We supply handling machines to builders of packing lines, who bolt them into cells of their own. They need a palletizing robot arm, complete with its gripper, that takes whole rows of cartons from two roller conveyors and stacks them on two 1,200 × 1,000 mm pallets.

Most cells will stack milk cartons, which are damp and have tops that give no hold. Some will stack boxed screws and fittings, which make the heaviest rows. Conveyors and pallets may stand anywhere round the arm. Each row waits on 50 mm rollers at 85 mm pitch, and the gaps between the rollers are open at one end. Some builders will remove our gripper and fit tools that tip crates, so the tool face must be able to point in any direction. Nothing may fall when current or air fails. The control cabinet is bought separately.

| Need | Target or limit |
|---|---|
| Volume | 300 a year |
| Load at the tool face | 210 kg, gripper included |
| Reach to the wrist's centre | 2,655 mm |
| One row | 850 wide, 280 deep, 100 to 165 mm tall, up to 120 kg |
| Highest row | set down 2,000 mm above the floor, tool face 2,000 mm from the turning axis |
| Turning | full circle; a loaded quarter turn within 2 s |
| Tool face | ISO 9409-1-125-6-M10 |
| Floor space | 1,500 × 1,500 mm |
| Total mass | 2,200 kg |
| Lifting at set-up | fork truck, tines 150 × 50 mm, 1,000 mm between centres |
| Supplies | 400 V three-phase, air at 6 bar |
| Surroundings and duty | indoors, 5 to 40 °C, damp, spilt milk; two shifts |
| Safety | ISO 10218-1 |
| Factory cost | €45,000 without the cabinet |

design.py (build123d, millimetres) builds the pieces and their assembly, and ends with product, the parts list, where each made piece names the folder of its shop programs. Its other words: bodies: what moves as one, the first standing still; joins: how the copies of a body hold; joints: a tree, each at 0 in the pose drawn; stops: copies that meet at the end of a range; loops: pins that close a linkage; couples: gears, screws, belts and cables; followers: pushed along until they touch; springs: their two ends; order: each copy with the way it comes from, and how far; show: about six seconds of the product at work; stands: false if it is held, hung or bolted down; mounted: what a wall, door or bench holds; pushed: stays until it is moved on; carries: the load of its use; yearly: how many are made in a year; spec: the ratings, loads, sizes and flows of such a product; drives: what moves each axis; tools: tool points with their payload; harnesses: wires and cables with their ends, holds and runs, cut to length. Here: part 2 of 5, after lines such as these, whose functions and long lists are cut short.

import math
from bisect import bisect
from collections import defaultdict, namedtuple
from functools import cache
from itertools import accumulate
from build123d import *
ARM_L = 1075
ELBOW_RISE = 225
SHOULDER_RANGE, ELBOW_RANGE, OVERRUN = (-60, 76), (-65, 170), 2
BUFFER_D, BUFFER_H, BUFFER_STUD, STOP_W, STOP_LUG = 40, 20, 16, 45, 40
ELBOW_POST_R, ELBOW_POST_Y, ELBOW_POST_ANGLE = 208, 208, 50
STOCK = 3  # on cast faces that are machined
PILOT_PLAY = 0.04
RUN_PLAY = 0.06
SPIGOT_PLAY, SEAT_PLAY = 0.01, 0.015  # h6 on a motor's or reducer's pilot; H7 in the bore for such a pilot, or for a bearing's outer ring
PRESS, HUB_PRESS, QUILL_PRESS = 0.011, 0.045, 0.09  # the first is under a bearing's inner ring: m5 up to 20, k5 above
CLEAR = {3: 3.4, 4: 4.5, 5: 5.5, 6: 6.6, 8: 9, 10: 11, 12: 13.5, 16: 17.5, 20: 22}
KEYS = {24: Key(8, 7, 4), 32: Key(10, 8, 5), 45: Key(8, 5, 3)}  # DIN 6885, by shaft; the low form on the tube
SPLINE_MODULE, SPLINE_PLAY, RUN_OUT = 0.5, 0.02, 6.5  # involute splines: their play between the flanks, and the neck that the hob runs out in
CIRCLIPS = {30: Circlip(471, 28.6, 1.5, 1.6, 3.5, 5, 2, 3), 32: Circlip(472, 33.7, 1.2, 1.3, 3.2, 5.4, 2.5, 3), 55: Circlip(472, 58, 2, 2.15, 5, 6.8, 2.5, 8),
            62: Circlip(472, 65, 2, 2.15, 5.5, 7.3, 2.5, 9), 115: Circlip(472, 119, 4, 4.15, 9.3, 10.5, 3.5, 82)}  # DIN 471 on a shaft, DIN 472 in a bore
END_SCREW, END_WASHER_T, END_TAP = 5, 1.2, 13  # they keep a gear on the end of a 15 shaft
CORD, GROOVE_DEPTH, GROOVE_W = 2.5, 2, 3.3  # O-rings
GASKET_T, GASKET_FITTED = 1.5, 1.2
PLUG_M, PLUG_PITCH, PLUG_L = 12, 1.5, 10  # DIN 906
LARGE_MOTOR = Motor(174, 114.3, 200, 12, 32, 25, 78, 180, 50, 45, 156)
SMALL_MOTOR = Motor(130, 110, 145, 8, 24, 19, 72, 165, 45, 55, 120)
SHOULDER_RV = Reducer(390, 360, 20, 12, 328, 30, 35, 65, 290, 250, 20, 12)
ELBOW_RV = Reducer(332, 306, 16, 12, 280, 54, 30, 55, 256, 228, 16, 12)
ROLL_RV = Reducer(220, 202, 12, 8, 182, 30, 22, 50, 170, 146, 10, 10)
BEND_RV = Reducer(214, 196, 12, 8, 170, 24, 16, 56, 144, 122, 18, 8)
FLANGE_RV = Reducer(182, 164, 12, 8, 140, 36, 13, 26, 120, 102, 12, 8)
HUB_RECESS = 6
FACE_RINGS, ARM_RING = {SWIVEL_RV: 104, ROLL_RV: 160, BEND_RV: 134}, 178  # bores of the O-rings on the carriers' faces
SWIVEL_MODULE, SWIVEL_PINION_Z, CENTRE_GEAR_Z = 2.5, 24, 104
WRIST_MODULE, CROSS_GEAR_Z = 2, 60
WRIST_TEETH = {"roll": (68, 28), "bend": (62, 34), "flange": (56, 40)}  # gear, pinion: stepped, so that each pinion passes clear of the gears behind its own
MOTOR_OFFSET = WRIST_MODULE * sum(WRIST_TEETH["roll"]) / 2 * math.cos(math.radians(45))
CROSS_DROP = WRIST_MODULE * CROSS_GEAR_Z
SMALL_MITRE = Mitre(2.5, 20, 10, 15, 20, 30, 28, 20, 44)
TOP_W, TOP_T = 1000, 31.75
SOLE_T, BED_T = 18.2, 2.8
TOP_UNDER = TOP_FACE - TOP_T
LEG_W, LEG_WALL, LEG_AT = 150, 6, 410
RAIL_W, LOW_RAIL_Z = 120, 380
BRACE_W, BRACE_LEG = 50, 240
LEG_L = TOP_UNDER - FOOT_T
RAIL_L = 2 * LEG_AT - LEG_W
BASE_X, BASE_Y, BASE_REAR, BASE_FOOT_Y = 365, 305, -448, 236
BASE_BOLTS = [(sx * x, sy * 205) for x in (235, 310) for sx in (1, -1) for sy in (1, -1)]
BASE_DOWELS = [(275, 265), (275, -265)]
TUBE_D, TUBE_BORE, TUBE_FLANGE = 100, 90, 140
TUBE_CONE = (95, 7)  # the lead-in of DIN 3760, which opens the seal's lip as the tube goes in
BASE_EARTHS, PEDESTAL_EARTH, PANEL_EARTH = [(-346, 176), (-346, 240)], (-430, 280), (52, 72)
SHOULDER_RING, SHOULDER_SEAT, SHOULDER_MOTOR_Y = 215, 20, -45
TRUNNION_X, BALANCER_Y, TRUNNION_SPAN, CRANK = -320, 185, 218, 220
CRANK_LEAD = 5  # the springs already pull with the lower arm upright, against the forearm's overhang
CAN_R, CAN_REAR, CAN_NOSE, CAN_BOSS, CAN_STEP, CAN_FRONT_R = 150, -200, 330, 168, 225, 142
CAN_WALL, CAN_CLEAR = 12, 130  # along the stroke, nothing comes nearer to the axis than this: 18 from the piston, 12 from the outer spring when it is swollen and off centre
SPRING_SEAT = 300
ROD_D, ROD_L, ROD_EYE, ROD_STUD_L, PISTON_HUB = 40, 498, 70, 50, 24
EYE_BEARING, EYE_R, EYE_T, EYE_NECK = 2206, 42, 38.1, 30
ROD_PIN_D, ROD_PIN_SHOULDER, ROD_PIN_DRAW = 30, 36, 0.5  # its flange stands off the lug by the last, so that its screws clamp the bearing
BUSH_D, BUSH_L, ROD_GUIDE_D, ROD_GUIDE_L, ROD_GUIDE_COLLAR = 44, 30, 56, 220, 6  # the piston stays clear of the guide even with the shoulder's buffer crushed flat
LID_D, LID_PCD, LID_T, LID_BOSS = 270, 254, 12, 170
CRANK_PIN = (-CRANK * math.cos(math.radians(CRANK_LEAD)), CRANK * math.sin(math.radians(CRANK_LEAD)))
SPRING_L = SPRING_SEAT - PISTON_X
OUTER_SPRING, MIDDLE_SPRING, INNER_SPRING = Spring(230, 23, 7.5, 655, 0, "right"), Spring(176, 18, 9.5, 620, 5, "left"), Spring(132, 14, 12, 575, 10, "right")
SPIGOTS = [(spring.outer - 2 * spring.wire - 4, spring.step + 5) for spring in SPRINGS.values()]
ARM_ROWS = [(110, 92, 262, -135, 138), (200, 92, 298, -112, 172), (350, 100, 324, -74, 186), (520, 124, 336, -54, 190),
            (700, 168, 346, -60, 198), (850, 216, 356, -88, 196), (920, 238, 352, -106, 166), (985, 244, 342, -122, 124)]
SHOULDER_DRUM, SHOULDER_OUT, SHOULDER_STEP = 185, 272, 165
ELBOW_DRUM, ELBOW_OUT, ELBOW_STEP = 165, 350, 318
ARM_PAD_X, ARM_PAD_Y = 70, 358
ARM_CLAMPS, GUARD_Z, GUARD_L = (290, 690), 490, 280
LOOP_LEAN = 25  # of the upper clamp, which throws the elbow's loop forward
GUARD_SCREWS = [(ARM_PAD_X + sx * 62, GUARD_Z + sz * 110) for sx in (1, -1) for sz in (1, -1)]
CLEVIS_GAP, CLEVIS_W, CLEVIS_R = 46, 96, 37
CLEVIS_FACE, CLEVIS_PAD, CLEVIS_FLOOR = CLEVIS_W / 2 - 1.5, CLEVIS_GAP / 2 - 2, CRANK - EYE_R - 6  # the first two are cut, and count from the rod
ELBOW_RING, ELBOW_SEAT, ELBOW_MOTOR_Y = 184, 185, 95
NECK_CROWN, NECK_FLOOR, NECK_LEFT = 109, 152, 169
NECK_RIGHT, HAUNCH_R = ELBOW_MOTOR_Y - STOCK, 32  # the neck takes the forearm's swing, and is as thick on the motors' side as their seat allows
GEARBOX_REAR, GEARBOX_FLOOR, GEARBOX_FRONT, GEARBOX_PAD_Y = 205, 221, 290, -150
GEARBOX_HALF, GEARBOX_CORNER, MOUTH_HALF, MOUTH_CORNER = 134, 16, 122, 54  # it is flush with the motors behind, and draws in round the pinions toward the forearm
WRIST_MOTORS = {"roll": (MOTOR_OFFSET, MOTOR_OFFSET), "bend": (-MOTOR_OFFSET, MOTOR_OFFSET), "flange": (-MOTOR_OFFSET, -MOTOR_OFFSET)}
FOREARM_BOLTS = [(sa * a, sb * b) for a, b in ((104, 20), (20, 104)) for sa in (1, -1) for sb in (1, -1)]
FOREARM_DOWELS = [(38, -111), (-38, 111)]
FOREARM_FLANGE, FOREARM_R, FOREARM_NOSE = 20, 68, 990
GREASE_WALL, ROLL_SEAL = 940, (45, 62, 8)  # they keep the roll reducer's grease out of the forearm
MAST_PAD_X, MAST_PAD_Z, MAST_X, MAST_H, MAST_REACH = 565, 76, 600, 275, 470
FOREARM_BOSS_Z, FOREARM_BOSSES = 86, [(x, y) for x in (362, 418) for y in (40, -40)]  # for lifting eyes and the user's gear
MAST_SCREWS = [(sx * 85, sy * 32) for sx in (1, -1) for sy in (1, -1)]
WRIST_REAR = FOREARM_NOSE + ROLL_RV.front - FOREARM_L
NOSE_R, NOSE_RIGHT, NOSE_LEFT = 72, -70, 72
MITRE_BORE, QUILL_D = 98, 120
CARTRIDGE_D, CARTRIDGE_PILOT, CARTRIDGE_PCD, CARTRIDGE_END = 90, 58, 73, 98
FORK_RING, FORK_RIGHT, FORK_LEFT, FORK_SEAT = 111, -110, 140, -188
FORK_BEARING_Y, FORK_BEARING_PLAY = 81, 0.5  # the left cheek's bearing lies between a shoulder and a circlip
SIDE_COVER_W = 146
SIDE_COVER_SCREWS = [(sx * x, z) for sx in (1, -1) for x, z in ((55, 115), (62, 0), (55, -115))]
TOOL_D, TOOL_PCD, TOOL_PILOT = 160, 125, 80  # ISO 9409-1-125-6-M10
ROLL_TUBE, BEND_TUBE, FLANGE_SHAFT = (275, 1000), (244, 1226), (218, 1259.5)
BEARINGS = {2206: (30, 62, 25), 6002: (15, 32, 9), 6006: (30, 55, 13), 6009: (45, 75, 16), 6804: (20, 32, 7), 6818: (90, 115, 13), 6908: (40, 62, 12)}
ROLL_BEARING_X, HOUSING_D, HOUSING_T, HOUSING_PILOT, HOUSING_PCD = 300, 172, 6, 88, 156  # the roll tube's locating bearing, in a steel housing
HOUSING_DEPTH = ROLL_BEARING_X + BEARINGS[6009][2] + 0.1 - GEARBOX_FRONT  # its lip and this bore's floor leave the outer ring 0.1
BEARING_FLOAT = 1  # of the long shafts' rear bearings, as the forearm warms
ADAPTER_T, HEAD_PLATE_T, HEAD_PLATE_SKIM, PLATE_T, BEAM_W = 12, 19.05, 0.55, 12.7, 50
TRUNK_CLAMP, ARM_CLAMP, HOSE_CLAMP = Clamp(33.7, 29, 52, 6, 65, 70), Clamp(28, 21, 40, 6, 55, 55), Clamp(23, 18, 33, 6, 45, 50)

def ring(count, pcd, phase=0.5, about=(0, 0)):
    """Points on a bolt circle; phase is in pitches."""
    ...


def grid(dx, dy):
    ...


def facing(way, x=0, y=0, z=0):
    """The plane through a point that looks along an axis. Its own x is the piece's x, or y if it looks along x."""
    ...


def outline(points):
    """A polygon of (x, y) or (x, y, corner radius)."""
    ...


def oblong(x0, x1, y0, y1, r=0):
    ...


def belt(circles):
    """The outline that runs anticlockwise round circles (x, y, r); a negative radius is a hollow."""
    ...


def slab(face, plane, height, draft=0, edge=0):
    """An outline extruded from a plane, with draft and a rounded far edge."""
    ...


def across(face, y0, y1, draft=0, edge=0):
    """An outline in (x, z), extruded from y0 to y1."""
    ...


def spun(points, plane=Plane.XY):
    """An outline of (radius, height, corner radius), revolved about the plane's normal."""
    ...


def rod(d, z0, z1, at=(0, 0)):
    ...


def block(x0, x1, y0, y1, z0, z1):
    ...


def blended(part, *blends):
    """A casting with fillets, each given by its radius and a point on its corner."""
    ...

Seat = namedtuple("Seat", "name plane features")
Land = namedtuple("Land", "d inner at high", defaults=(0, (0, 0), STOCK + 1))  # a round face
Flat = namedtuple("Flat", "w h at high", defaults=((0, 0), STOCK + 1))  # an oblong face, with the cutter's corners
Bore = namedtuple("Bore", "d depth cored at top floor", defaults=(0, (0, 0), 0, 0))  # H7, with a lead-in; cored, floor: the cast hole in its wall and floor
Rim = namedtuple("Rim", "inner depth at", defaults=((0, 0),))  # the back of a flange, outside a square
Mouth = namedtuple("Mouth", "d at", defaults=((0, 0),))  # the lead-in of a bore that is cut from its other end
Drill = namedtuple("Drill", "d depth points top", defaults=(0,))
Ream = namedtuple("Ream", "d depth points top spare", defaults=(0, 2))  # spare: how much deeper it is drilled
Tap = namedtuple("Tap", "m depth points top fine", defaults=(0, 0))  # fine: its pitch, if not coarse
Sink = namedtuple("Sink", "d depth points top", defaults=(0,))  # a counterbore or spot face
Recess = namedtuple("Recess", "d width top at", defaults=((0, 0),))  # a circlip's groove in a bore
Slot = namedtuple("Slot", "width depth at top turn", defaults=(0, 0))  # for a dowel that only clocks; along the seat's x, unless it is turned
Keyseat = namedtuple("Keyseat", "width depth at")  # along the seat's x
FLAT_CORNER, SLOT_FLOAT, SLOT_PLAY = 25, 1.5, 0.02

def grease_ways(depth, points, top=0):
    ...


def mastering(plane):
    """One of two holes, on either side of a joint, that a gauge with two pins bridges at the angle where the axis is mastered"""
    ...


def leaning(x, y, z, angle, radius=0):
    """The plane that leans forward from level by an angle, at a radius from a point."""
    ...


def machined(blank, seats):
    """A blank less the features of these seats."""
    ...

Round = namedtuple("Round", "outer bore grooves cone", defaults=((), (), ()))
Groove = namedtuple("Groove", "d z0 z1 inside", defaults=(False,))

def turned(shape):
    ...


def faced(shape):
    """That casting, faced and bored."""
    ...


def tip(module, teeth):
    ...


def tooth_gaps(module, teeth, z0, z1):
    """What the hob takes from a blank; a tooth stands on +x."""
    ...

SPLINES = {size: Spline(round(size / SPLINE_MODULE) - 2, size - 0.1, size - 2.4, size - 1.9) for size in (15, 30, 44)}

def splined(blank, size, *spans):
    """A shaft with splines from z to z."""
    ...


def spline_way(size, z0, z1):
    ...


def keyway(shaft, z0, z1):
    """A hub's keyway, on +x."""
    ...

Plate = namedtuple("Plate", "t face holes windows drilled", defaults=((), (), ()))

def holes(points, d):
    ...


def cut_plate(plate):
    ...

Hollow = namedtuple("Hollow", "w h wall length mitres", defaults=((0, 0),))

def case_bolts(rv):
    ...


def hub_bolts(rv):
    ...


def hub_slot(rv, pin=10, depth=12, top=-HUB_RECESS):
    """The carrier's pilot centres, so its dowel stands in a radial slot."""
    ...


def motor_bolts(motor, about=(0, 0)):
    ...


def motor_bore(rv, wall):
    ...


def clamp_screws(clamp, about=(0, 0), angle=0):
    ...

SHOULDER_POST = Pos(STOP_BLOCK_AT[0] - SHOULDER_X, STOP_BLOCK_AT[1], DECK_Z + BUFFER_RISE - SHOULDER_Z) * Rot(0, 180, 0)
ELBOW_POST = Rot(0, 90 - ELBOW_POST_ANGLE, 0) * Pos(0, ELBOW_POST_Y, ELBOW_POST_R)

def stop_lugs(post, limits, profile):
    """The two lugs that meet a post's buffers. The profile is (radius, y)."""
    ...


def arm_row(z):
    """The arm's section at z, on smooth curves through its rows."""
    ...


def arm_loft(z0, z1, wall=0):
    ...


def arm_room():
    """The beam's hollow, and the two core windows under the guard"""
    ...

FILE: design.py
def arm_dish(r, inner, outer, step, z):
    """The stepped dish in a drum's outer face, the relief in its seat, and the ribbed pocket inside its skirt."""
    axis = facing("+Y", z=z)
    pocket = spun([(r - 32, inner - 10), (r - 13, inner - 10), (r - 14, step - 27), (r - 19, step - 22), (r - 26, step - 22), (r - 31, step - 27)], axis)
    return [pocket - [axis.location * Rot(0, 0, 30 * k) * block(-r, r, -7, 7, 0, outer) for k in range(6)],
            spun([(0, inner + 34), (r - 76, inner + 34, 12), (r - 72, step, 4), (r - 30, step, 5), (r - 26, outer + 60), (0, outer + 60)], axis),
            spun([(0, inner - 10), (84, inner - 10), (81, inner + 8), (74, inner + 14), (0, inner + 14)], axis)]


SHOULDER_IN = SHOULDER_SEAT + SHOULDER_RV.front - HUB_RECESS
ELBOW_IN = ELBOW_SEAT + ELBOW_RV.front - HUB_RECESS
ARM_DRUMS = [(SHOULDER_DRUM, SHOULDER_IN, SHOULDER_OUT, SHOULDER_STEP, 0), (ELBOW_DRUM, ELBOW_IN, ELBOW_OUT, ELBOW_STEP, ARM_L)]


@cache
def arm_casting():
    beam = arm_loft(ARM_ROWS[0][0], ARM_ROWS[-1][0])
    drums = [spun([(0, inner - STOCK), (r, inner - STOCK, 2), (r, outer, 14), (0, outer)], facing("+Y", z=z)) for r, inner, outer, _, z in ARM_DRUMS]
    dishes = [dish for drum in ARM_DRUMS for dish in arm_dish(*drum)]
    lug = Rot(0, 0, -CRANK_LEAD) * belt([(-150, 60, 20), (-CRANK, 0, CLEVIS_R), (-150, -60, 20)])
    lugs = [across(lug, BALANCER_Y + side * CLEVIS_GAP / 2, BALANCER_Y + side * CLEVIS_W / 2, edge=5) for side in (1, -1)]
    lugs.append(spun([(0, -1), (18.5, -1), (16, 4), (0, 4)], facing("+Y", CRANK_PIN[0], BALANCER_Y - CLEVIS_GAP / 2, CRANK_PIN[1])))
    eye_room = across(Rot(0, 0, -CRANK_LEAD) * oblong(-SHOULDER_DRUM - 5, -CLEVIS_FLOOR, -80, 80), BALANCER_Y - CLEVIS_GAP / 2, BALANCER_Y + CLEVIS_GAP / 2)
    pads = [across(oblong(ARM_PAD_X - w, ARM_PAD_X + w, z - h, z + h, 14), 290, ARM_PAD_Y, edge=3) for z, w, h in ((GUARD_Z, 76, GUARD_L / 2 + 3), *((z, 40, 22) for z in ARM_CLAMPS))]
    boss = across(oblong(95, 150, 315, 385, 12), 140, 48, edge=6)
    stops = stop_lugs(SHOULDER_POST, SHOULDER_RANGE, [(160, 85), (255, 85, 6), (255, 134, 6), (190, 158), (160, 158)])
    stops += [Pos(0, 0, ARM_L) * lug for lug in stop_lugs(ELBOW_POST, ELBOW_RANGE, [(178, 186, 5), (236, 186, 5), (236, 250, 20), (200, 295), (155, 295), (155, 240), (178, 236, 5)])]
    room = arm_room()
    with BuildPart() as part:
        for feature in (beam, drums, lugs, pads, boss):
            add(feature)
        for hollow in (*dishes, *room, eye_room):
            add(hollow, mode=Mode.SUBTRACT)
    body = blended(part.part, (20, (0, 92, SHOULDER_DRUM)), (20, (0, 235, ARM_L - ELBOW_DRUM)), (10, (122, 106, 315)),
                   *[(10, (ARM_PAD_X, arm_row(z)[1], z)) for z in (GUARD_Z - GUARD_L / 2, ARM_CLAMPS[0] - 22, ARM_CLAMPS[1] + 22)])
    stops = [stop - room[0] for stop in stops]
    with BuildPart() as casting:
        add(body)
        add(stops)
    return casting.part


ARM_SEATS = [Seat("carrier seat", facing("-Y", 0, inner, z), [
    Land(2 * r + 4, 150), Bore(rv.hub + SEAT_PLAY, HUB_RECESS, 150), Bore(ARM_RING + 2 * CORD + SEAT_PLAY, GROOVE_DEPTH, 158, top=-HUB_RECESS), hub_slot(rv)])
    for rv, (r, inner, _, _, z) in zip((SHOULDER_RV, ELBOW_RV), ARM_DRUMS)]
ARM_BOLTS = [Seat("carrier bolts", facing("+Y", 0, step, z), [Drill(CLEAR[12], step - inner + 1, hub_bolts(rv))]) for rv, (_, inner, _, step, z) in zip((SHOULDER_RV, ELBOW_RV), ARM_DRUMS)]
ARM_SINKS = [Seat("bolt seats", facing("+Y", 0, step, z), [Sink(20, 12, hub_bolts(rv))]) for rv, (_, _, _, step, z) in zip((SHOULDER_RV, ELBOW_RV), ARM_DRUMS)]
ARM_CLEVIS = Seat("balancer pin", facing("+Y", CRANK_PIN[0], BALANCER_Y + CLEVIS_FACE, CRANK_PIN[1]), [
    Land(68, high=2.5), Bore(ROD_PIN_SHOULDER + SEAT_PLAY, CLEVIS_FACE - CLEVIS_GAP / 2 + 1), Sink(ROD_PIN_SHOULDER - 1, 2, [(0, 0)], 2 - CLEVIS_FACE - CLEVIS_PAD),
    Bore(ROD_PIN_D + SEAT_PLAY, CLEVIS_W / 2 - CLEVIS_PAD + 1, top=-CLEVIS_FACE - CLEVIS_PAD)])
PIN_SCREWS = ring(2, 52)
ARM_PIN = Seat("balancer pin screws", ARM_CLEVIS.plane, [Tap(6, 14, PIN_SCREWS)])
ARM_GREASE = [Seat("grease outlets", facing("+Y", 0, inner + 34, z), [grease_ways(25, ring(2, 110, 0))]) for _, inner, _, _, z in ARM_DRUMS]
ARM_FITTINGS = Seat("guard and clamps", facing("+Y", y=ARM_PAD_Y), [
    Tap(6, 15, [(x, -z) for x, z in GUARD_SCREWS] + [p for z, lean in zip(ARM_CLAMPS, (0, LOOP_LEAN)) for p in clamp_screws(ARM_CLAMP, (ARM_PAD_X, -z), lean)])])
ARM_MASTERING = [mastering(leaning(0, 92, 0, 60, SHOULDER_DRUM)), mastering(facing("-X", -ELBOW_DRUM, 246, ARM_L))]


def make_lower_arm():
    return machined(arm_casting(), [*ARM_SEATS, *ARM_BOLTS, *ARM_SINKS, ARM_CLEVIS, ARM_PIN, *ARM_GREASE, ARM_FITTINGS, *ARM_MASTERING])


def gearbox_room():
    """The room of the three spur pairs, and the motors' cored holes"""
    floor = facing("+X", GEARBOX_FLOOR, 0, ELBOW_RISE)
    with BuildSketch() as plan:
        Circle(HOUSING_D / 2 + 3)
        for y, z in grid(2 * MOTOR_OFFSET, 2 * MOTOR_OFFSET):
            with Locations((y, z)):
                Circle(45 if y * z > 0 else 40)
        fillet([corner for corner in plan.vertices() if abs(Vector(corner).length - HOUSING_D / 2 - 3) < 0.01 and abs(corner.Y) > 1], 6)
    return [slab(plan.face(), floor, 100), *[rod(102, -40, 2, at).moved(floor.location) for at in WRIST_MOTORS.values()]]


def gearbox_section(share):
    """The gearbox's outline, from 0 at the motors to 1 at the forearm."""
    half, corner = (rear + (front - rear) * share ** 1.7 for rear, front in ((GEARBOX_HALF, MOUTH_HALF), (GEARBOX_CORNER, MOUTH_CORNER)))
    return oblong(-half, half, -half, half, corner)


ELBOW_PARTING = 140


@cache
def elbow_casting():
    axis = facing("+Y")
    drum = spun([(0, ELBOW_MOTOR_Y - STOCK), (126, ELBOW_MOTOR_Y - STOCK), (134, 102), (ELBOW_RING - 2, 102, 22), (ELBOW_RING, ELBOW_PARTING),
                 (ELBOW_RING - 2, ELBOW_SEAT - 3, 10), (171, ELBOW_SEAT - 3), (169, ELBOW_SEAT + STOCK), (0, ELBOW_SEAT + STOCK)], axis)
    bore = spun([(0, 80), (54, 80), (52, 128), (135, 128, 1), (137, 200), (0, 200)], axis)
    under, brow = [(60, 150, 25), (60, -110, 55), (250, 75, 32)], [(265, 180, 28), (267, 252, 26)]
    necks = [across(belt([*under, brow[0]]), ELBOW_PARTING, NECK_RIGHT, 3, 24),
             across(belt([*under, *brow, (222, 244, 34), (90, 278, -80)]), ELBOW_PARTING, NECK_LEFT, 3, 14),  # the left half sweeps up the gearbox's side, past the roll motor
             across(belt([(232, 150, 22), *brow, (234, 252, 26)]), ELBOW_PARTING, 100, 3)]
    pockets = [across(outline([(90, 125, 12), (150, -45, 12), (256, 82, 20), (272, 232, 14), (205, 232, 14), (175, 135, 20)]), NECK_LEFT + 1, NECK_FLOOR, 5, 6),
               across(outline([(218, 120, 14), (254, 120, 14), (266, 228, 14), (218, 228, 14)]), NECK_LEFT, 124, 3, 8)]
    crown = across(outline([(-20, 70, 30), (140, 70, 50), (175, 240, 30), (-20, 240, 30)]), NECK_RIGHT - 1, NECK_CROWN, 45, 12)  # it keeps a lump from forming behind the stop's post
    rear, front = GEARBOX_REAR - STOCK, GEARBOX_FRONT + STOCK
    haunch = blended(necks[0] + block(rear, 330, 0, ELBOW_PARTING, -200, 300), (HAUNCH_R, (rear, NECK_RIGHT, 140))) & block(160, rear + 5, 50, NECK_RIGHT + 5, ELBOW_RISE - GEARBOX_HALF + 2, 250)
    gearbox = Solid.make_loft([(facing("+X", rear + (front - rear) * k / 6, 0, ELBOW_RISE) * gearbox_section(k / 6)).outer_wire() for k in range(7)])
    keel = slab(outline([(135, 35), (135, 110), (-100, 110), (-85, 84, 20), (60, 62, 120)]), facing("+X", 215), 30, edge=8)
    pads = [across(oblong(*sides, 10), -95, GEARBOX_PAD_Y, edge=3) for sides in ((238, 272, 183, 247), (218, 282, 97, 135))]
    post = ELBOW_POST * across(oblong(-STOP_W / 2, STOP_W / 2, -30, 26, 4), ELBOW_PARTING - ELBOW_POST_Y, 23, edge=2)
    room = gearbox_room()
    with BuildPart() as part:
        for feature in (drum, necks[0] - crown, necks[1] - pockets[0], necks[2], gearbox, haunch - crown, keel, pads, post):
            add(feature)
        for hollow in (bore, pockets[1], *room):
            add(hollow, mode=Mode.SUBTRACT)
    return part.part


ELBOW_REDUCER = Seat("elbow reducer seat", facing("+Y", y=ELBOW_SEAT), [
    Land(346, 266), Bore(ELBOW_RV.body + SEAT_PLAY, ELBOW_RV.back + 2, 266), motor_bore(ELBOW_RV, ELBOW_SEAT - ELBOW_MOTOR_Y), Tap(12, 33, case_bolts(ELBOW_RV))])
ELBOW_MOTOR = Seat("elbow motor seat", facing("-Y", y=ELBOW_MOTOR_Y), [Land(264, 100), Mouth(LARGE_MOTOR.pilot), Tap(12, 22, motor_bolts(LARGE_MOTOR))])
ELBOW_FRONT = Seat("forearm face", facing("+X", GEARBOX_FRONT, 0, ELBOW_RISE), [
    Flat(310, 280, (18, 0)), Tap(12, 31, FOREARM_BOLTS), Ream(10, 12, FOREARM_DOWELS), Bore(BEARINGS[6804][1] + SEAT_PLAY, BEARINGS[6804][2] + BEARING_FLOAT, top=GEARBOX_FLOOR - GEARBOX_FRONT),
    Sink(27, 1.5, [(0, 0)], GEARBOX_FLOOR - GEARBOX_FRONT - BEARINGS[6804][2] - BEARING_FLOAT)])
ELBOW_REAR = Seat("wrist motor seats", facing("-X", GEARBOX_REAR, 0, ELBOW_RISE), [
    Flat(304, 168, (-13, -82)), Flat(170, 330, (-80, 0)), *[Bore(SMALL_MOTOR.pilot + SEAT_PLAY, 8, 100, (y, -z)) for y, z in WRIST_MOTORS.values()],
    Tap(8, 19, [p for y, z in WRIST_MOTORS.values() for p in motor_bolts(SMALL_MOTOR, (y, -z))])])
ELBOW_PLUGS = [Seat("reducer grease ways", ELBOW_MOTOR.plane, [grease_ways(40, [(-112, 0), (112, 0)], STOCK)]),
               Seat("gearbox grease ways", facing("-X", GEARBOX_REAR - STOCK, 0, ELBOW_RISE), [grease_ways(24, [(46, 35), (25, 72)])])]
ELBOW_MARKS = [Seat("buffers", Plane(ELBOW_POST * facing("-X", -STOP_W / 2).location), [Tap(8, STOP_W + 3, [(0, 0)])]), mastering(facing("-X", 1 - ELBOW_RING, 158))]
ELBOW_FIXTURE = Seat("fixture holes", facing("+Y", y=NECK_FLOOR), [Drill(9, NECK_FLOOR - NECK_RIGHT + 2, [(195, -52), (165, -108)])])
ELBOW_BRACKET_SCREWS = [(232, 0), (268, 0)]
ELBOW_FITTINGS = [Seat("loop bracket", facing("+Y", -10, NECK_LEFT, 245), [Tap(8, 18, ELBOW_BRACKET_SCREWS)]),
                  Seat("outlet bracket", facing("-Y", 0, GEARBOX_PAD_Y, 110), [Tap(8, 18, ELBOW_BRACKET_SCREWS)]),
                  Seat("side clamp", facing("-Y", 255, GEARBOX_PAD_Y, 215), [Tap(6, 15, clamp_screws(ARM_CLAMP, angle=90))]),
                  Seat("roll feed clamp", facing("-X", GEARBOX_REAR - STOCK, 33, 100), [Tap(6, 14, clamp_screws(HOSE_CLAMP))])]


def make_elbow_housing():
    return machined(elbow_casting(), [ELBOW_REDUCER, ELBOW_MOTOR, ELBOW_FRONT, ELBOW_REAR, ELBOW_FIXTURE, *ELBOW_MARKS, *ELBOW_PLUGS, *ELBOW_FITTINGS])


def forearm_room():
    """The shafts' way"""
    return spun([(0, 270), (33, 270), (33, 324), (66, 324, 8), (FOREARM_R - 12, 420, 200), (FOREARM_R - 12, 865, 40), (88, 912, 15),
                 (88, GREASE_WALL - 14, 6), (26, GREASE_WALL - 14), (26, GREASE_WALL), (86, GREASE_WALL, 3), (86, 1010), (0, 1010)], facing("+X"))


@cache
def forearm_casting():
    shell = spun([(0, GEARBOX_FRONT + 5), (90, GEARBOX_FRONT + 5), (90, 313), (83, 324, 16), (FOREARM_R, 420, 250), (FOREARM_R, 852, 50), (104, 902, 45), (106, 936),
                  (111, 939, 3), (111, FOREARM_NOSE + STOCK), (0, FOREARM_NOSE + STOCK)], facing("+X"))
    flange = slab(gearbox_section(1), facing("+X", GEARBOX_FRONT - STOCK), FOREARM_FLANGE + STOCK + 2, edge=7)
    pad = slab(oblong(MAST_PAD_X - 110, MAST_PAD_X + 110, -52, 52, 14), Plane.XY.offset(30), MAST_PAD_Z - 30, 3, 3)
    side_pads = [slab(oblong(490, 830, -FOREARM_R - 3, FOREARM_R + 3, 10), Plane.XY, height, 2, 2) for height in (26, -26)]
    bosses = [spun([(0, 30), (17, 30), (14, FOREARM_BOSS_Z, 3), (0, FOREARM_BOSS_Z)], Plane((*at, 0))) for at in FOREARM_BOSSES]
    room = forearm_room()
    with BuildPart() as part:
        for feature in (shell, flange, pad, side_pads, bosses):
            add(feature)
        add(room, mode=Mode.SUBTRACT)
    return blended(part.part, (10, (MAST_PAD_X, 51, 45)))


HOUSING_SCREWS = ring(4, HOUSING_PCD, 0)
FOREARM_DOWEL_HOLE, FOREARM_DOWEL_SLOT = ((y, -z) for y, z in FOREARM_DOWELS)
FOREARM_REAR = Seat("gearbox face", facing("-X", GEARBOX_FRONT), [
    Flat(270, 270), Bore(HOUSING_PILOT, HOUSING_DEPTH, 64), Tap(6, 15, HOUSING_SCREWS), Rim(182, FOREARM_FLANGE), Drill(CLEAR[12], 25, FOREARM_BOLTS),
    Ream(10, 24, [FOREARM_DOWEL_HOLE]), Slot(10 + SLOT_PLAY, 23, FOREARM_DOWEL_SLOT, turn=math.degrees(math.atan2(*FOREARM_DOWEL_SLOT[::-1])))])
FOREARM_FRONT = Seat("roll reducer seat", facing("+X", FOREARM_NOSE), [
    Land(230, 160), Bore(ROLL_RV.body + SEAT_PLAY, ROLL_RV.back + 2, 168), Bore(ROLL_SEAL[1], ROLL_SEAL[2] + 1, 50, top=GREASE_WALL - FOREARM_NOSE), Tap(8, 25, case_bolts(ROLL_RV))])
FOREARM_PAD = Seat("mast pad", facing("+Z", MAST_PAD_X, 0, MAST_PAD_Z), [Tap(8, 14, MAST_SCREWS)])
FOREARM_EYES = Seat("bosses", facing("+Z", z=FOREARM_BOSS_Z), [Tap(10, 18, FOREARM_BOSSES)])
FOREARM_GREASE = [Seat("roll grease inlet and outlet", leaning(GREASE_WALL + 10, 0, 0, angle, 111), [grease_ways(29, [(0, 0)])]) for angle in (0, 180)]
FOREARM_MASTERING = mastering(facing("+Z", FOREARM_NOSE - 12, 0, 111))


def make_forearm():
    return machined(forearm_casting(), [FOREARM_REAR, FOREARM_FRONT, FOREARM_PAD, FOREARM_EYES, *FOREARM_GREASE, FOREARM_MASTERING])


def wrist_room():
    """The two crossing bores of the mitre gears"""
    r = MITRE_BORE / 2
    return [spun([(0, -260), (56, -260), (56, -212), (r, -150), (r, -30), (20, -20), (0, -20)], facing("+X")),
            spun([(0, -90), (r - 4, -90), (r - 4, -60), (r + 3, -56), (r + 3, 50, 10), (25, 50), (25, 90), (0, 90)], facing("+Y"))]


@cache
def wrist_casting():
    neck = spun([(0, WRIST_REAR - STOCK), (92, WRIST_REAR - STOCK), (92, -196, 10), (70, -168, 30), (57, -100, 150), (57, -30), (0, -30)], facing("+X"))
    nose = spun([(0, NOSE_RIGHT - STOCK), (NOSE_R, NOSE_RIGHT - STOCK), (NOSE_R, NOSE_LEFT + STOCK, 26), (0, NOSE_LEFT + STOCK)], facing("+Y"))
    room = wrist_room()
    with BuildPart() as part:
        add(neck)
        add(nose)
        for hollow in room:
            add(hollow, mode=Mode.SUBTRACT)
    return blended(part.part, (20, (-NOSE_R, 57, 0)))


CARTRIDGE_SCREWS = ring(4, CARTRIDGE_PCD)
WRIST_BACK = Seat("roll carrier seat", facing("-X", WRIST_REAR), [Land(192, 100), Bore(QUILL_D, 20, 108), Tap(10, 20, hub_bolts(ROLL_RV)), hub_slot(ROLL_RV, 6, 7, 0)])
WRIST_RIGHT = Seat("bend carrier seat", facing("-Y", y=NOSE_RIGHT), [Land(150, 80), Bore(MITRE_BORE, 16, 88), Tap(8, 14, hub_bolts(BEND_RV)), hub_slot(BEND_RV, 6, 7, 0)])
WRIST_LEFT = Seat("cartridge seat", facing("+Y", y=NOSE_LEFT), [Land(150, 40), Bore(CARTRIDGE_PILOT, 24, 48), Tap(6, 13, CARTRIDGE_SCREWS)])
WRIST_GREASE = [Seat("mitre grease inlet and outlet", leaning(0, 10, 0, angle, NOSE_R), [grease_ways(24, [(0, 0)])]) for angle in (0, 110)]
WRIST_MASTERING = [mastering(facing("+Z", WRIST_REAR + 22, 0, 92)), mastering(facing("+Z", 0, -35, NOSE_R))]


def make_wrist_housing():
    return machined(wrist_casting(), [WRIST_BACK, WRIST_RIGHT, WRIST_LEFT, *WRIST_GREASE, *WRIST_MASTERING])


def fork_room():
    """The bend reducer's bore, the spur pair's case and the ways to the flange reducer"""
    upper, lower = facing("+Y"), facing("+Y", z=-CROSS_DROP)
    return [spun([(0, -130), (81, -130), (81, -60), (0, -60)], upper),
            spun([(0, 60), (52, 60), (52, 102), (65, 102), (65, 160), (0, 160)], upper),
            spun([(0, -30), (30, -30, 8), (30, 44), (25, 48), (25, 75), (42, 75), (42, 102), (65, 102), (65, 160), (0, 160)], lower),
            spun([(0, -CROSS_DROP), (28, -CROSS_DROP), (33, -140), (33, -154), (66, -154), (66, -210), (0, -210)]), slab(oblong(-24, 24, -32, 46, 8), Plane.XY.offset(-160), 30)]


@cache
def fork_casting():
    half = SIDE_COVER_W / 2
    barrel = spun([(0, -112), (38, -112), (79, -146, 20), (94, -162, 14), (94, FORK_SEAT - STOCK), (0, FORK_SEAT - STOCK)])
    cross_tube = spun([(0, -85), (37, -85), (37, 53), (44, 57), (50, 69), (50, 85), (0, 85)], facing("+Y", z=-CROSS_DROP))
    gear_case = across(oblong(-half, half, -CROSS_DROP - half, half, 34), FORK_LEFT + STOCK, NOSE_LEFT + 4, edge=10)
    ring_ = spun([(0, FORK_RIGHT - STOCK), (FORK_RING, FORK_RIGHT - STOCK), (FORK_RING, NOSE_RIGHT - 4, 10), (0, NOSE_RIGHT - 4)], facing("+Y"))
    cheek = across(outline([(-90, -55), (-42, -182, 20), (42, -182, 20), (90, -55)]), NOSE_RIGHT - 7, FORK_RIGHT + 4, edge=6)
    heel = across(oblong(-40, 40, -180, -135, 14), -30, -85)
    room = fork_room()
    with BuildPart() as part:
        for feature in (barrel, cross_tube, gear_case, ring_, cheek, heel):
            add(feature)
        for hollow in room:
            add(hollow, mode=Mode.SUBTRACT)
    return part.part


FORK_BOTTOM = Seat("flange reducer seat", facing("-Z", z=FORK_SEAT), [Land(194, 124, high=6), Bore(FLANGE_RV.body + SEAT_PLAY, FLANGE_RV.back + 1, 130, floor=62), Tap(8, 14, case_bolts(FLANGE_RV))])
FORK_RIGHT_SEAT = Seat("bend reducer seat", facing("-Y", y=FORK_RIGHT), [Land(236, 150), Bore(BEND_RV.body + SEAT_PLAY, 37, 160), Tap(8, 18, case_bolts(BEND_RV))])
FORK_BORE, FORK_CLIP_Y = BEARINGS[6818][1], FORK_BEARING_Y + BEARINGS[6818][2] + FORK_BEARING_PLAY
FORK_BEARING = Bore(FORK_BORE + SEAT_PLAY, 102 - FORK_BEARING_Y, 102, (0, -CROSS_DROP / 2), 102 - FORK_LEFT)
FORK_GROOVE = Recess(CIRCLIPS[FORK_BORE].groove, CIRCLIPS[FORK_BORE].width, FORK_CLIP_Y + CIRCLIPS[FORK_BORE].width - FORK_LEFT, FORK_BEARING.at)
FORK_LEFT_SEAT = Seat("gear case", facing("+Y", 0, FORK_LEFT, -CROSS_DROP / 2), [
    Flat(170, 290), Tap(6, 14, SIDE_COVER_SCREWS), FORK_BEARING, FORK_GROOVE,
    Bore(CARTRIDGE_D + 1, 102 - NOSE_LEFT, 48, (0, CROSS_DROP / 2), 102 - FORK_LEFT), Bore(CARTRIDGE_PILOT, 34, 48, (0, CROSS_DROP / 2), NOSE_LEFT - FORK_LEFT),
    Tap(6, 13, ring(4, CARTRIDGE_PCD, about=(0, CROSS_DROP / 2)), NOSE_LEFT - FORK_LEFT)])

FORK_GREASE = [Seat("flange grease inlet and outlet", leaning(48 * side, 0, -120.3, 40 * side), [grease_ways(33, [(0, 0)])]) for side in (1, -1)]
FORK_MASTERING = [mastering(facing("+Z", 0, -97, FORK_RING)), mastering(facing("+X", 94, 0, FORK_SEAT + 10))]


def make_wrist_fork():
    return machined(fork_casting(), [FORK_BOTTOM, FORK_RIGHT_SEAT, FORK_LEFT_SEAT, *FORK_GREASE, *FORK_MASTERING])


# ---------------------------------------------------------------- Balancer

def can_room():
    """The springs' room, with a low pad behind each trunnion bush."""
    bore = CAN_R - CAN_WALL
    room = spun([(0, CAN_REAR - 20), (118, CAN_REAR - 20), (118, CAN_REAR + 16), (bore, CAN_REAR + 48, 20), (bore, CAN_STEP - 25, 20), (CAN_CLEAR, CAN_STEP - 5, 20), (CAN_CLEAR, 282, 30), (122, SPRING_SEAT, 6),
                 *[corner for d, h in SPIGOTS for corner in ((d / 2, SPRING_SEAT - h + 5), (d / 2 - 1, SPRING_SEAT - h))],
                 (24, SPRING_SEAT - SPIGOTS[-1][1]), (24, CAN_NOSE + 20), (0, CAN_NOSE + 20)], facing("+X"))
    return room - [spun([(0, CAN_CLEAR), (26, CAN_CLEAR, 12), (44, bore + 2), (0, bore + 2)], facing(way)) for way in ("+Y", "-Y")]


@cache
def can_casting():
    can = spun([(0, CAN_REAR - STOCK), (LID_D / 2, CAN_REAR - STOCK), (CAN_R, CAN_REAR + 18, 30), (CAN_R, CAN_STEP - 4, 10), (CAN_FRONT_R, CAN_STEP + 4, 8), (CAN_FRONT_R, 288, 45), (122, 316, 28),
                (46, 319, 5), (43, CAN_NOSE + STOCK), (0, CAN_NOSE + STOCK)], facing("+X"))
    bosses = [spun([(0, CAN_CLEAR), (44, CAN_CLEAR), (37, CAN_BOSS + STOCK), (0, CAN_BOSS + STOCK)], facing(way)) for way in ("+Y", "-Y")]
    room = can_room()
    with BuildPart() as part:
        add(can)
        add(bosses)
        add(room, mode=Mode.SUBTRACT)
    return blended(part.part, *[(10, (40, y, 0)) for y in (CAN_R, -CAN_R)])


CAN_BACK = Seat("lid face", facing("-X", CAN_REAR), [Land(286, 224), Tap(8, 15, ring(8, LID_PCD))])
CAN_FRONT = Seat("rod guide", facing("+X", CAN_NOSE), [Land(96, 30), Bore(ROD_GUIDE_D, CAN_NOSE - SPRING_SEAT + SPIGOTS[-1][1] + 1, 46)])
CAN_VENTS = Seat("vents", facing("+X", SPRING_SEAT + 22), [Drill(8, 24, ring(6, 196))])
CAN_SIDES = [Seat("trunnion bush", facing(way, y=y), [Land(84), Bore(BUSH_D, BUSH_L)]) for way, y in (("+Y", CAN_BOSS), ("-Y", -CAN_BOSS))]
LID = Round([(LID_D, LID_T), (LID_BOSS, LID_T + 5)])
LID_JACKS = ring(2, 204)
LID_HOLES = Seat("rim", facing("+Z", z=LID_T), [Drill(CLEAR[8], LID_T + 1, ring(8, LID_PCD)), Tap(PLUG_M, LID_T + 4, LID_JACKS, fine=PLUG_PITCH)])
PISTON = Round([(OUTER_SPRING.outer - 6, 16), *((d, 16 + h) for d, h in SPIGOTS), (60, 31 + PISTON_HUB)], [(33, 21), (21, 16 + PISTON_HUB), (ROD_D + RUN_PLAY, 31 + PISTON_HUB)])
ROD_GUIDE = Round([(66, ROD_GUIDE_COLLAR), (ROD_GUIDE_D + HUB_PRESS, 50), (ROD_GUIDE_D - 1, ROD_GUIDE_L)],
                  [(BUSH_D, BUSH_L), (ROD_D + 1.5, ROD_GUIDE_L - BUSH_L), (BUSH_D, ROD_GUIDE_L)])  # it reaches into the inner spring, with a bush in each end
TRUNNION = Round([(88, 12), (50 - PILOT_PLAY, 12 + TRUNNION_SPAN - CAN_BOSS - 0.3), (ROD_D - RUN_PLAY, 12 + TRUNNION_SPAN - CAN_BOSS + BUSH_L - 1)])
TRUNNION_HOLES = Seat("flange", facing("-Z"), [Drill(CLEAR[8], 13, ring(4, 70))])
EYE_BORE, EYE_BEARING_W = BEARINGS[EYE_BEARING][1:]
PIN_MIDDLE = 8 + ROD_PIN_DRAW + CLEVIS_FACE
ROD_PIN = Round([(66, 8), (ROD_PIN_SHOULDER - SPIGOT_PLAY, PIN_MIDDLE - EYE_BEARING_W / 2), (ROD_PIN_D - SPIGOT_PLAY, PIN_MIDDLE + CLEVIS_W / 2 - 1)])
PIN_SPACER = Round([(ROD_PIN_SHOULDER, CLEVIS_PAD - EYE_BEARING_W / 2)], [(ROD_PIN_D + 0.2, CLEVIS_PAD - EYE_BEARING_W / 2)])
ROD_PIN_HOLES = Seat("flange", facing("-Z"), [Drill(CLEAR[6], 9, PIN_SCREWS)])
ROD_ENDS = [Seat("piston end", facing("-Z"), [Tap(20, 42, [(0, 0)])]), Seat("eye end", facing("+Z", z=ROD_L), [Tap(20, 32, [(0, 0)])])]
EYE_STUD, EYE_NIPPLE_X, EYE_RIM = 22, 42, (EYE_T - EYE_BEARING_W) / 2
EYE = Plate(EYE_T, belt([(0, 0, EYE_R), (38, -EYE_NECK - 16, -16), (50, 6 - EYE_NECK, 6), (ROD_EYE, -19, 2), (ROD_EYE, 19, 2), (50, EYE_NECK - 6, 6), (38, EYE_NECK + 16, -16)]))
EYE_SEAT = Seat("bearing seat", facing("+Z", z=EYE_T), [Bore(EYE_BORE - PRESS, EYE_T - EYE_RIM), Bore(EYE_BORE - 6, EYE_RIM + 0.5, top=EYE_RIM - EYE_T),
                                                        Recess(CIRCLIPS[EYE_BORE].groove, CIRCLIPS[EYE_BORE].width, CIRCLIPS[EYE_BORE].width - EYE_RIM)])
EYE_END = Seat("rod's seat", facing("+X", ROD_EYE, 0, EYE_T / 2), [Flat(160, 60, high=3), Tap(20, EYE_STUD + 4, [(0, 0)])])
# Grease goes from the nipple, past the stud's tip, to the groove in the bearing's outer ring.
EYE_GREASE = [Seat("nipple", facing("+Y", EYE_NIPPLE_X, EYE_NECK, EYE_T / 2), [Tap(6, 8, [(0, 0)]), Drill(4, EYE_NECK - 6, [(0, 0)])]),
              Seat("grease way", EYE_END.plane, [Drill(4, 8, [(0, 0)], -34)])]


def make_balancer_case():
    return machined(can_casting(), [CAN_VENTS, CAN_BACK, CAN_FRONT, *CAN_SIDES])


def make_balancer_lid():
    return machined(faced(LID), [LID_HOLES])


def make_rod_guide():
    return turned(ROD_GUIDE)


def make_balancer_rod():
    return machined(rod(ROD_D, 0, ROD_L), ROD_ENDS)


def make_balancer_piston():
    return faced(PISTON)


def fitted(spring):
    return SPRING_L - 2 * spring.step


def coil(spring):
    length = fitted(spring)
    return spun([(spring.outer / 2 - spring.wire, 0), (spring.outer / 2, 0), (spring.outer / 2, length), (spring.outer / 2 - spring.wire, length)])


def make_outer_spring():
    return coil(OUTER_SPRING)


def make_middle_spring():
    return coil(MIDDLE_SPRING)


def make_inner_spring():
    return coil(INNER_SPRING)


def make_trunnion_pin():
    return machined(turned(TRUNNION), [TRUNNION_HOLES])


def make_rod_pin():
    return machined(turned(ROD_PIN), [ROD_PIN_HOLES])


def make_pin_spacer():
    return turned(PIN_SPACER)


def make_rod_eye():
    return machined(cut_plate(EYE), [EYE_SEAT, EYE_END, *EYE_GREASE])


# ---------------------------------------------------------------- Gears, shafts and their housings

# The spur gears are 16MnCr5, case-hardened to 60 HRC; bores and seats are ground afterwards. The flanks see 490 MPa rated and 850 at peak, of the 1500 that they bear.
GEAR_CASE, GEAR_HRC = 0.5, 60
Gear = namedtuple("Gear", "module teeth z0 z1 shaft blank")
PINION_L = 54
(ROLL_Z, ROLL_PINION_Z), (BEND_Z, BEND_PINION_Z), (FLANGE_Z, FLANGE_PINION_Z) = WRIST_TEETH.values()
SWIVEL_PINION = Gear(SWIVEL_MODULE, SWIVEL_PINION_Z, 24, PINION_L, 32, Round([(50, 24), (tip(SWIVEL_MODULE, SWIVEL_PINION_Z), PINION_L)], [(32, PINION_L)]))
END_PINION = Gear(WRIST_MODULE, FLANGE_PINION_Z, 0, 17, 24, Round([(tip(WRIST_MODULE, FLANGE_PINION_Z), 17), (42, PINION_L)], [(24, PINION_L)]))
MIDDLE_PINION = Gear(WRIST_MODULE, BEND_PINION_Z, 19, 35, 24, Round([(42, 19), (tip(WRIST_MODULE, BEND_PINION_Z), 35), (42, PINION_L)], [(24, PINION_L)]))
ROLL_PINION = Gear(WRIST_MODULE, ROLL_PINION_Z, 37, PINION_L, 24, Round([(42, 37), (tip(WRIST_MODULE, ROLL_PINION_Z), PINION_L)], [(24, PINION_L)]))
# The roll gear is pressed onto its tube on the bench. The others slide onto splines by hand, the bend and flange gears with their bearings already on their hubs.
ROLL_GEAR = Gear(WRIST_MODULE, ROLL_Z, 0, 14, 45, Round([(tip(WRIST_MODULE, ROLL_Z), 14), (80, 20), (62, 36), (54, 38)],
                                                        [(BEARINGS[6908][1] + SEAT_PLAY, BEARINGS[6908][2] + BEARING_FLOAT), (45 - HUB_PRESS, 38)]))
BEND_GEAR = Gear(WRIST_MODULE, BEND_Z, 0, 14, 30, Round([(tip(WRIST_MODULE, BEND_Z), 14), (46, 18), (BEARINGS[6908][0] + PRESS, 30)], [(44, 4), (SPLINES[30].bore, 30)]))
FLANGE_GEAR = Gear(WRIST_MODULE, FLANGE_Z, 12, 26, 15, Round([(BEARINGS[6804][0] + PRESS, 7), (23.5, 12), (tip(WRIST_MODULE, FLANGE_Z), 26), (22, 36.5)], [(SPLINES[15].bore, 27), (15.5, 36.5)]))
CROSS_GEAR = Gear(WRIST_MODULE, CROSS_GEAR_Z, 9, 25, 15, Round([(25, 9), (tip(WRIST_MODULE, CROSS_GEAR_Z), 25)], [(SPLINES[15].bore, 25)]))


def hobbed(gear):
    blank, length = turned(gear.blank), gear.blank.outer[-1][1]
    broached = (spline_way if gear.shaft in SPLINES else keyway)(gear.shaft, -1, length + 1)
    with BuildPart() as part:
        add(blank)
        add(broached, mode=Mode.SUBTRACT)
        add(tooth_gaps(gear.module, gear.teeth, gear.z0 - 1, gear.z1 + 1), mode=Mode.SUBTRACT)
    return part.part


def make_swivel_pinion():
    return hobbed(SWIVEL_PINION)


def make_end_pinion():
    return hobbed(END_PINION)


def make_middle_pinion():
    return hobbed(MIDDLE_PINION)


def make_roll_pinion():
    return hobbed(ROLL_PINION)


def make_roll_gear():
    return hobbed(ROLL_GEAR)


def make_bend_gear():
    return hobbed(BEND_GEAR)


def make_flange_gear():
    return hobbed(FLANGE_GEAR)


def make_cross_gear():
    return hobbed(CROSS_GEAR)


def keyseats(shaft, levels):
    return [Seat("keyseats", Plane((shaft / 2, 0, sum(levels) / 2), (0, 0, 1), (1, 0, 0)), [Keyseat(KEYS[shaft].width, KEYS[shaft].sunk, (z - sum(levels) / 2, 0)) for z in levels])]


# Each long shaft is a drawn tube with two turned ends. Their spigots centre them and back the girth welds, so no bead stands inside. The weldment is
# tempered at 560 C and straightened to 0.2; only then are its splines hobbed and its seats ground, between centres.
# The tubes run 3.5 and 5 clear of each other, and 1.5 or more in the ends' bores, which lie beside bearings.
ROLL_L, BEND_L, INNER_L = (front - rear for rear, front in (ROLL_TUBE, BEND_TUBE, FLANGE_SHAFT))
BEND_CLIP, BEND_HUB = BEND_GEAR.blank.bore[0][1], BEND_GEAR.blank.outer[-1][1]
Tube = namedtuple("Tube", "d wall socket")
ROLL_STOCK, BEND_STOCK, INNER_STOCK, SPIGOT_L = Tube(50, 4, 42.5), Tube(32, 2.5, 27.5), Tube(20, 2, 16.5), 15
ROLL_NOSE_L, ROLL_TAIL_L, ROLL_SPLINE, ROLL_KEYS = 90, 60, 34, [12.5]
BEND_BORE, BEND_END_L, BEND_NOSE_SPLINE, BEND_TAIL_SPLINE = 24, 55, 20, BEND_HUB - RUN_OUT
ROLL_TUBE_L, BEND_TUBE_L = ROLL_L - ROLL_NOSE_L - ROLL_TAIL_L, BEND_L - 2 * BEND_END_L


def weld_end(tube, z):
    """The last two steps of a shaft's end, whose seam lies at z."""
    return [(tube.d, z), (tube.socket - SPIGOT_PLAY, z + SPIGOT_L)]


def sockets(tube, length):
    return [(tube.socket, 0, SPIGOT_L + 2), (tube.socket, length - SPIGOT_L - 2, length)]


ROLL_NOSE = Round([(SPLINES[44].tip, ROLL_SPLINE + RUN_OUT - 1), (ROLL_SEAL[0] - PILOT_PLAY, 80), *weld_end(ROLL_STOCK, ROLL_NOSE_L)], [(36, ROLL_NOSE_L + SPIGOT_L)],
                  [Groove(SPLINES[44].neck, ROLL_SPLINE, ROLL_SPLINE + RUN_OUT)])
ROLL_TAIL = Round([(BEARINGS[6009][0] + PRESS, ROLL_BEARING_X + BEARINGS[6009][2] - ROLL_TUBE[0]), (53, 50), *weld_end(ROLL_STOCK, ROLL_TAIL_L)], [(35, ROLL_TAIL_L + SPIGOT_L)])
BEND_NOSE = Round([(SPLINES[30].tip, BEND_NOSE_SPLINE + RUN_OUT - 1), (30 + PRESS, 39), (35, 45), *weld_end(BEND_STOCK, BEND_END_L)], [(BEND_BORE, BEND_END_L + SPIGOT_L)],
                  [Groove(SPLINES[30].neck, BEND_NOSE_SPLINE, BEND_NOSE_SPLINE + RUN_OUT)])
BEND_TAIL = Round([(SPLINES[30].tip, BEND_HUB), *weld_end(BEND_STOCK, BEND_END_L)], [(BEND_BORE, BEND_END_L + SPIGOT_L)],
                  [Groove(CIRCLIPS[30].groove, BEND_CLIP - CIRCLIPS[30].width, BEND_CLIP), Groove(SPLINES[30].neck, BEND_TAIL_SPLINE, BEND_HUB)])
# The inner shaft whirls at 3000 rpm and runs at 2000, where its bow of 0.2 grows to 0.35, so it needs no steady.
SHAFT_SHORT, NOSE_SPLINE = 0.5, 17.5  # a shaft ends short of its gear's face, so that the end screw clamps gear and bearing
NOSE_NECK = NOSE_SPLINE + RUN_OUT
NOSE_SEAT = NOSE_NECK + BEARINGS[6002][2] - SHAFT_SHORT
STUB_L = 40
STUB = Round([(SPLINES[15].tip, NOSE_NECK - 1), (15 + PRESS, NOSE_SEAT), *weld_end(INNER_STOCK, STUB_L)], grooves=[Groove(SPLINES[15].neck, NOSE_SPLINE, NOSE_NECK)])
INNER_TUBE_L = INNER_L - 2 * STUB_L
INNER_TUBE_ENDS = [Seat("stub seat", facing(way, z=z), [Ream(INNER_STOCK.socket, SPIGOT_L + 2, [(0, 0)], spare=0)]) for way, z in (("-Z", 0), ("+Z", INNER_TUBE_L))]
CROSS_START = SMALL_MITRE.floor + SHAFT_SHORT
CROSS_SEAT = CARTRIDGE_END - SHAFT_SHORT - CROSS_START
CROSS_L = CROSS_SEAT + CROSS_GEAR.z1
CROSS_SPLINES = [(0, NOSE_SPLINE), (CROSS_SEAT + RUN_OUT, CROSS_L)]
CROSS_SHAFT = Round([*STUB.outer[:2], (19, CROSS_SEAT + NOSE_NECK - NOSE_SEAT), (15 + PRESS, CROSS_SEAT + 1), (SPLINES[15].tip, CROSS_L)],
                    grooves=[*STUB.grooves, Groove(SPLINES[15].neck, CROSS_SEAT, CROSS_SEAT + RUN_OUT)])
STUB_END, CROSS_SHAFT_END = [Seat("end screw", facing(way, z=z), [Tap(END_SCREW, END_TAP, [(0, 0)])]) for way, z in (("-Z", 0), ("+Z", CROSS_L))]


def shaft_tube(tube, length):
    return shaped([sleeve(tube.d - 2 * tube.wall, tube.d, 0, length)], [rod(*socket) for socket in sockets(tube, length)])


def make_roll_tube():
    return shaft_tube(ROLL_STOCK, ROLL_TUBE_L)


def make_roll_tail():
    return machined(turned(ROLL_TAIL), keyseats(45, ROLL_KEYS))


def make_roll_nose():
    return splined(turned(ROLL_NOSE), 44, (0, ROLL_SPLINE))


def make_bend_tube():
    return shaft_tube(BEND_STOCK, BEND_TUBE_L)


def make_bend_nose():
    return splined(turned(BEND_NOSE), 30, (0, BEND_NOSE_SPLINE))


def make_bend_tail():
    return splined(turned(BEND_TAIL), 30, (0, BEND_TAIL_SPLINE))


def make_flange_shaft():
    return shaft_tube(INNER_STOCK, INNER_TUBE_L)


def make_shaft_stub():
    return machined(splined(turned(STUB), 15, (0, NOSE_SPLINE)), [STUB_END])


def make_cross_shaft():
    return machined(splined(turned(CROSS_SHAFT), 15, *CROSS_SPLINES), [STUB_END, CROSS_SHAFT_END])


CABLE_TUBE = Round([(TUBE_FLANGE, 8), (TUBE_D - PILOT_PLAY, 201)], [(TUBE_BORE, 201)], cone=TUBE_CONE)
TUBE_SCREWS = ring(4, 122)
CABLE_TUBE_HOLES = Seat("flange", facing("-Z"), [Drill(CLEAR[6], 9, TUBE_SCREWS)])
TUBE_LINER = Round([(TUBE_D, 4), (TUBE_BORE + QUILL_PRESS, 24), (TUBE_BORE - 2, 240)], [(TUBE_BORE - 10, 240)])  # it keeps the harness off the tube's and the casting's edges
QUILL_SEAT = 155
QUILL = Round([(QUILL_D + QUILL_PRESS, 15), (68, QUILL_SEAT + 6)], [(49, QUILL_SEAT - BEARINGS[6006][2]), (55 + SEAT_PLAY, QUILL_SEAT + 6)],
              [Groove(CIRCLIPS[55].groove, QUILL_SEAT, QUILL_SEAT + CIRCLIPS[55].width, True)])
CARTRIDGE_L, CARTRIDGE_SEAT = CARTRIDGE_END - SMALL_MITRE.mount, BEARINGS[6002][2] + 0.04  # the shaft's end float
CARTRIDGE = Round([(CARTRIDGE_PILOT - PILOT_PLAY, NOSE_LEFT - SMALL_MITRE.mount), (CARTRIDGE_D + PRESS, CARTRIDGE_L)],
                  [(32 + SEAT_PLAY, CARTRIDGE_SEAT), (27, CARTRIDGE_L - CARTRIDGE_SEAT), (32 + SEAT_PLAY, CARTRIDGE_L)])
CARTRIDGE_HOLES = Seat("screw holes", facing("+Z", z=CARTRIDGE_L), [Drill(CLEAR[6], 27, CARTRIDGE_SCREWS), Sink(11, 7, CARTRIDGE_SCREWS)])

HOUSING_L = HOUSING_T + HOUSING_DEPTH - 0.6
HOUSING = Round([(HOUSING_D, HOUSING_T), (HOUSING_PILOT - SPIGOT_PLAY, HOUSING_L)], [(68, HOUSING_T + ROLL_BEARING_X - GEARBOX_FRONT), (BEARINGS[6009][1] + SEAT_PLAY, HOUSING_L)])
HOUSING_HOLES = Seat("flange", facing("-Z"), [Drill(CLEAR[6], HOUSING_T + 1, HOUSING_SCREWS)])


def make_bearing_housing():
    return machined(turned(HOUSING), [HOUSING_HOLES])


def make_cable_tube():
    return machined(turned(CABLE_TUBE), [CABLE_TUBE_HOLES])


def make_tube_liner():
    return turned(TUBE_LINER)


def make_quill():
    return turned(QUILL)


def make_bearing_cartridge():
    return machined(turned(CARTRIDGE), [CARTRIDGE_HOLES])


# ---------------------------------------------------------------- Wrist covers and tool flange

BEND_COVER = Round([(2 * FORK_RING, 24), (181, 48), (150, 53)], [(BEND_RV.od + 1, 15), (BEND_RV.body + RUN_PLAY, 42), (0, 53)])
BEND_COVER_HOLES = Seat("rim", facing("+Z", z=24), [Drill(CLEAR[8], 10, case_bolts(BEND_RV))])
BEND_GREASE = Seat("bend grease inlet and outlet", facing("+Z", z=53), [grease_ways(15, ring(2, BEND_RV.hub_pcd))])
SIDE_COVER_PLUGS = ring(2, 210)
SIDE_COVER_FACE = oblong(-SIDE_COVER_W / 2, SIDE_COVER_W / 2, -(CROSS_DROP + SIDE_COVER_W) / 2, (CROSS_DROP + SIDE_COVER_W) / 2, 34)
SIDE_COVER = Plate(9.53, SIDE_COVER_FACE, drilled=[Drill(CLEAR[6], 11, SIDE_COVER_SCREWS), grease_ways(14, SIDE_COVER_PLUGS)])
SIDE_COVER_PANEL = Seat("sunk panel", facing("+Z", z=SIDE_COVER.t - 1.5), [Flat(96, 176, high=2.5)])
SIDE_GASKET = Plate(GASKET_T, SIDE_COVER_FACE, holes(SIDE_COVER_SCREWS, 7), [belt([(0, -CROSS_DROP / 2, 65), (47, 0, -10), (0, CROSS_DROP / 2, 65), (-47, 0, -10)])])
TOOL_BOLTS, TOOL_DOWEL = ring(6, TOOL_PCD, 0), [(0, TOOL_PCD / 2)]
TOOL_FLANGE = Round([(TOOL_D, 24)], [(TOOL_PILOT, 8), (40, 21), (FLANGE_RV.hub, 24)])
TOOL_SINK = 9
TOOL_FACE = Seat("tool face", facing("-Z"), [Drill(CLEAR[8], 22, hub_bolts(FLANGE_RV)), Sink(14.5, TOOL_SINK, hub_bolts(FLANGE_RV)), Tap(10, 15, TOOL_BOLTS), Ream(10, 10, TOOL_DOWEL)])
TOOL_CLOCKING, TOOL_MASTERING = Seat("carrier seat", facing("+Z", z=21), [hub_slot(FLANGE_RV, 6, 7, 0)]), mastering(facing("+X", TOOL_D / 2, 0, 12))
ADAPTER = Round([(TOOL_D, ADAPTER_T), (TOOL_PILOT - PILOT_PLAY, ADAPTER_T + 6)], [(40, ADAPTER_T + 6)])
ADAPTER_HOLES = Seat("bolt holes", facing("-Z"), [Drill(CLEAR[10], ADAPTER_T + 1, TOOL_BOLTS), Ream(10, ADAPTER_T + 1, TOOL_DOWEL)])


def make_bend_cover():
    return machined(faced(BEND_COVER), [BEND_COVER_HOLES, BEND_GREASE])


def make_side_cover():
    return machined(cut_plate(SIDE_COVER), [SIDE_COVER_PANEL])


def make_side_gasket():
    return cut_plate(SIDE_GASKET)


def make_tool_flange():
    return machined(turned(TOOL_FLANGE), [TOOL_FACE, TOOL_CLOCKING, TOOL_MASTERING])


def make_tool_adapter():
    return machined(turned(ADAPTER), [ADAPTER_HOLES])


# ---------------------------------------------------------------- Pedestal, fork pockets and hose mast

def strut(w, wall, start, end, normals):
    """A square tube from face to face, mitred to their normals: its stock, and its place."""
    run = Vector(end) - Vector(start)
    plane = Plane(start, run.cross(Vector(normals[0])).cross(run), run)
    mitres = [math.degrees(math.atan(-plane.x_dir.dot(Vector(n)) / plane.z_dir.dot(Vector(n)))) for n in normals]
    return Hollow(w, w, wall, run.length, mitres), plane.location


SOLE_SCREWS, SOLE_JACKS, TOP_DRAINS = grid(140, 380), grid(680, 260), grid(560, 200)  # the screws' heads stand in the base's hollow
TOP_PLATE = Plate(TOP_T, oblong(-TOP_W / 2, TOP_W / 2, -TOP_W / 2, TOP_W / 2, 10),
                  drilled=[Drill(9, TOP_T + 1, TOP_DRAINS), Tap(20, TOP_T + 6, BASE_BOLTS), Tap(12, TOP_T + 4, SOLE_SCREWS), Tap(6, 14, [PEDESTAL_EARTH])])
SOLE_STOCK = 19.05
SOLE = Plate(SOLE_T, oblong(-BASE_X, BASE_X, 5 - BASE_Y, BASE_Y - 5, 20), holes(BASE_BOLTS, 24), [oblong(-310, 310, -165, 165, 30)],
             [Drill(CLEAR[12] + 1, SOLE_T + 2, SOLE_SCREWS), Tap(12, SOLE_T + 5, SOLE_JACKS), Ream(16, SOLE_T + 2, BASE_DOWELS)])
LEG = Hollow(LEG_W, LEG_W, LEG_WALL, LEG_L)
RAIL = Hollow(LEG_W, RAIL_W, LEG_WALL, RAIL_L)
RAIL_UNDER = TOP_UNDER - LEG_W
KNEE, KNEE_PLACE = strut(BRACE_W, 4, (LEG_AT, RAIL_L / 2, RAIL_UNDER - BRACE_LEG), (LEG_AT, RAIL_L / 2 - BRACE_LEG, RAIL_UNDER), [(0, 1, 0), (0, 0, 1)])
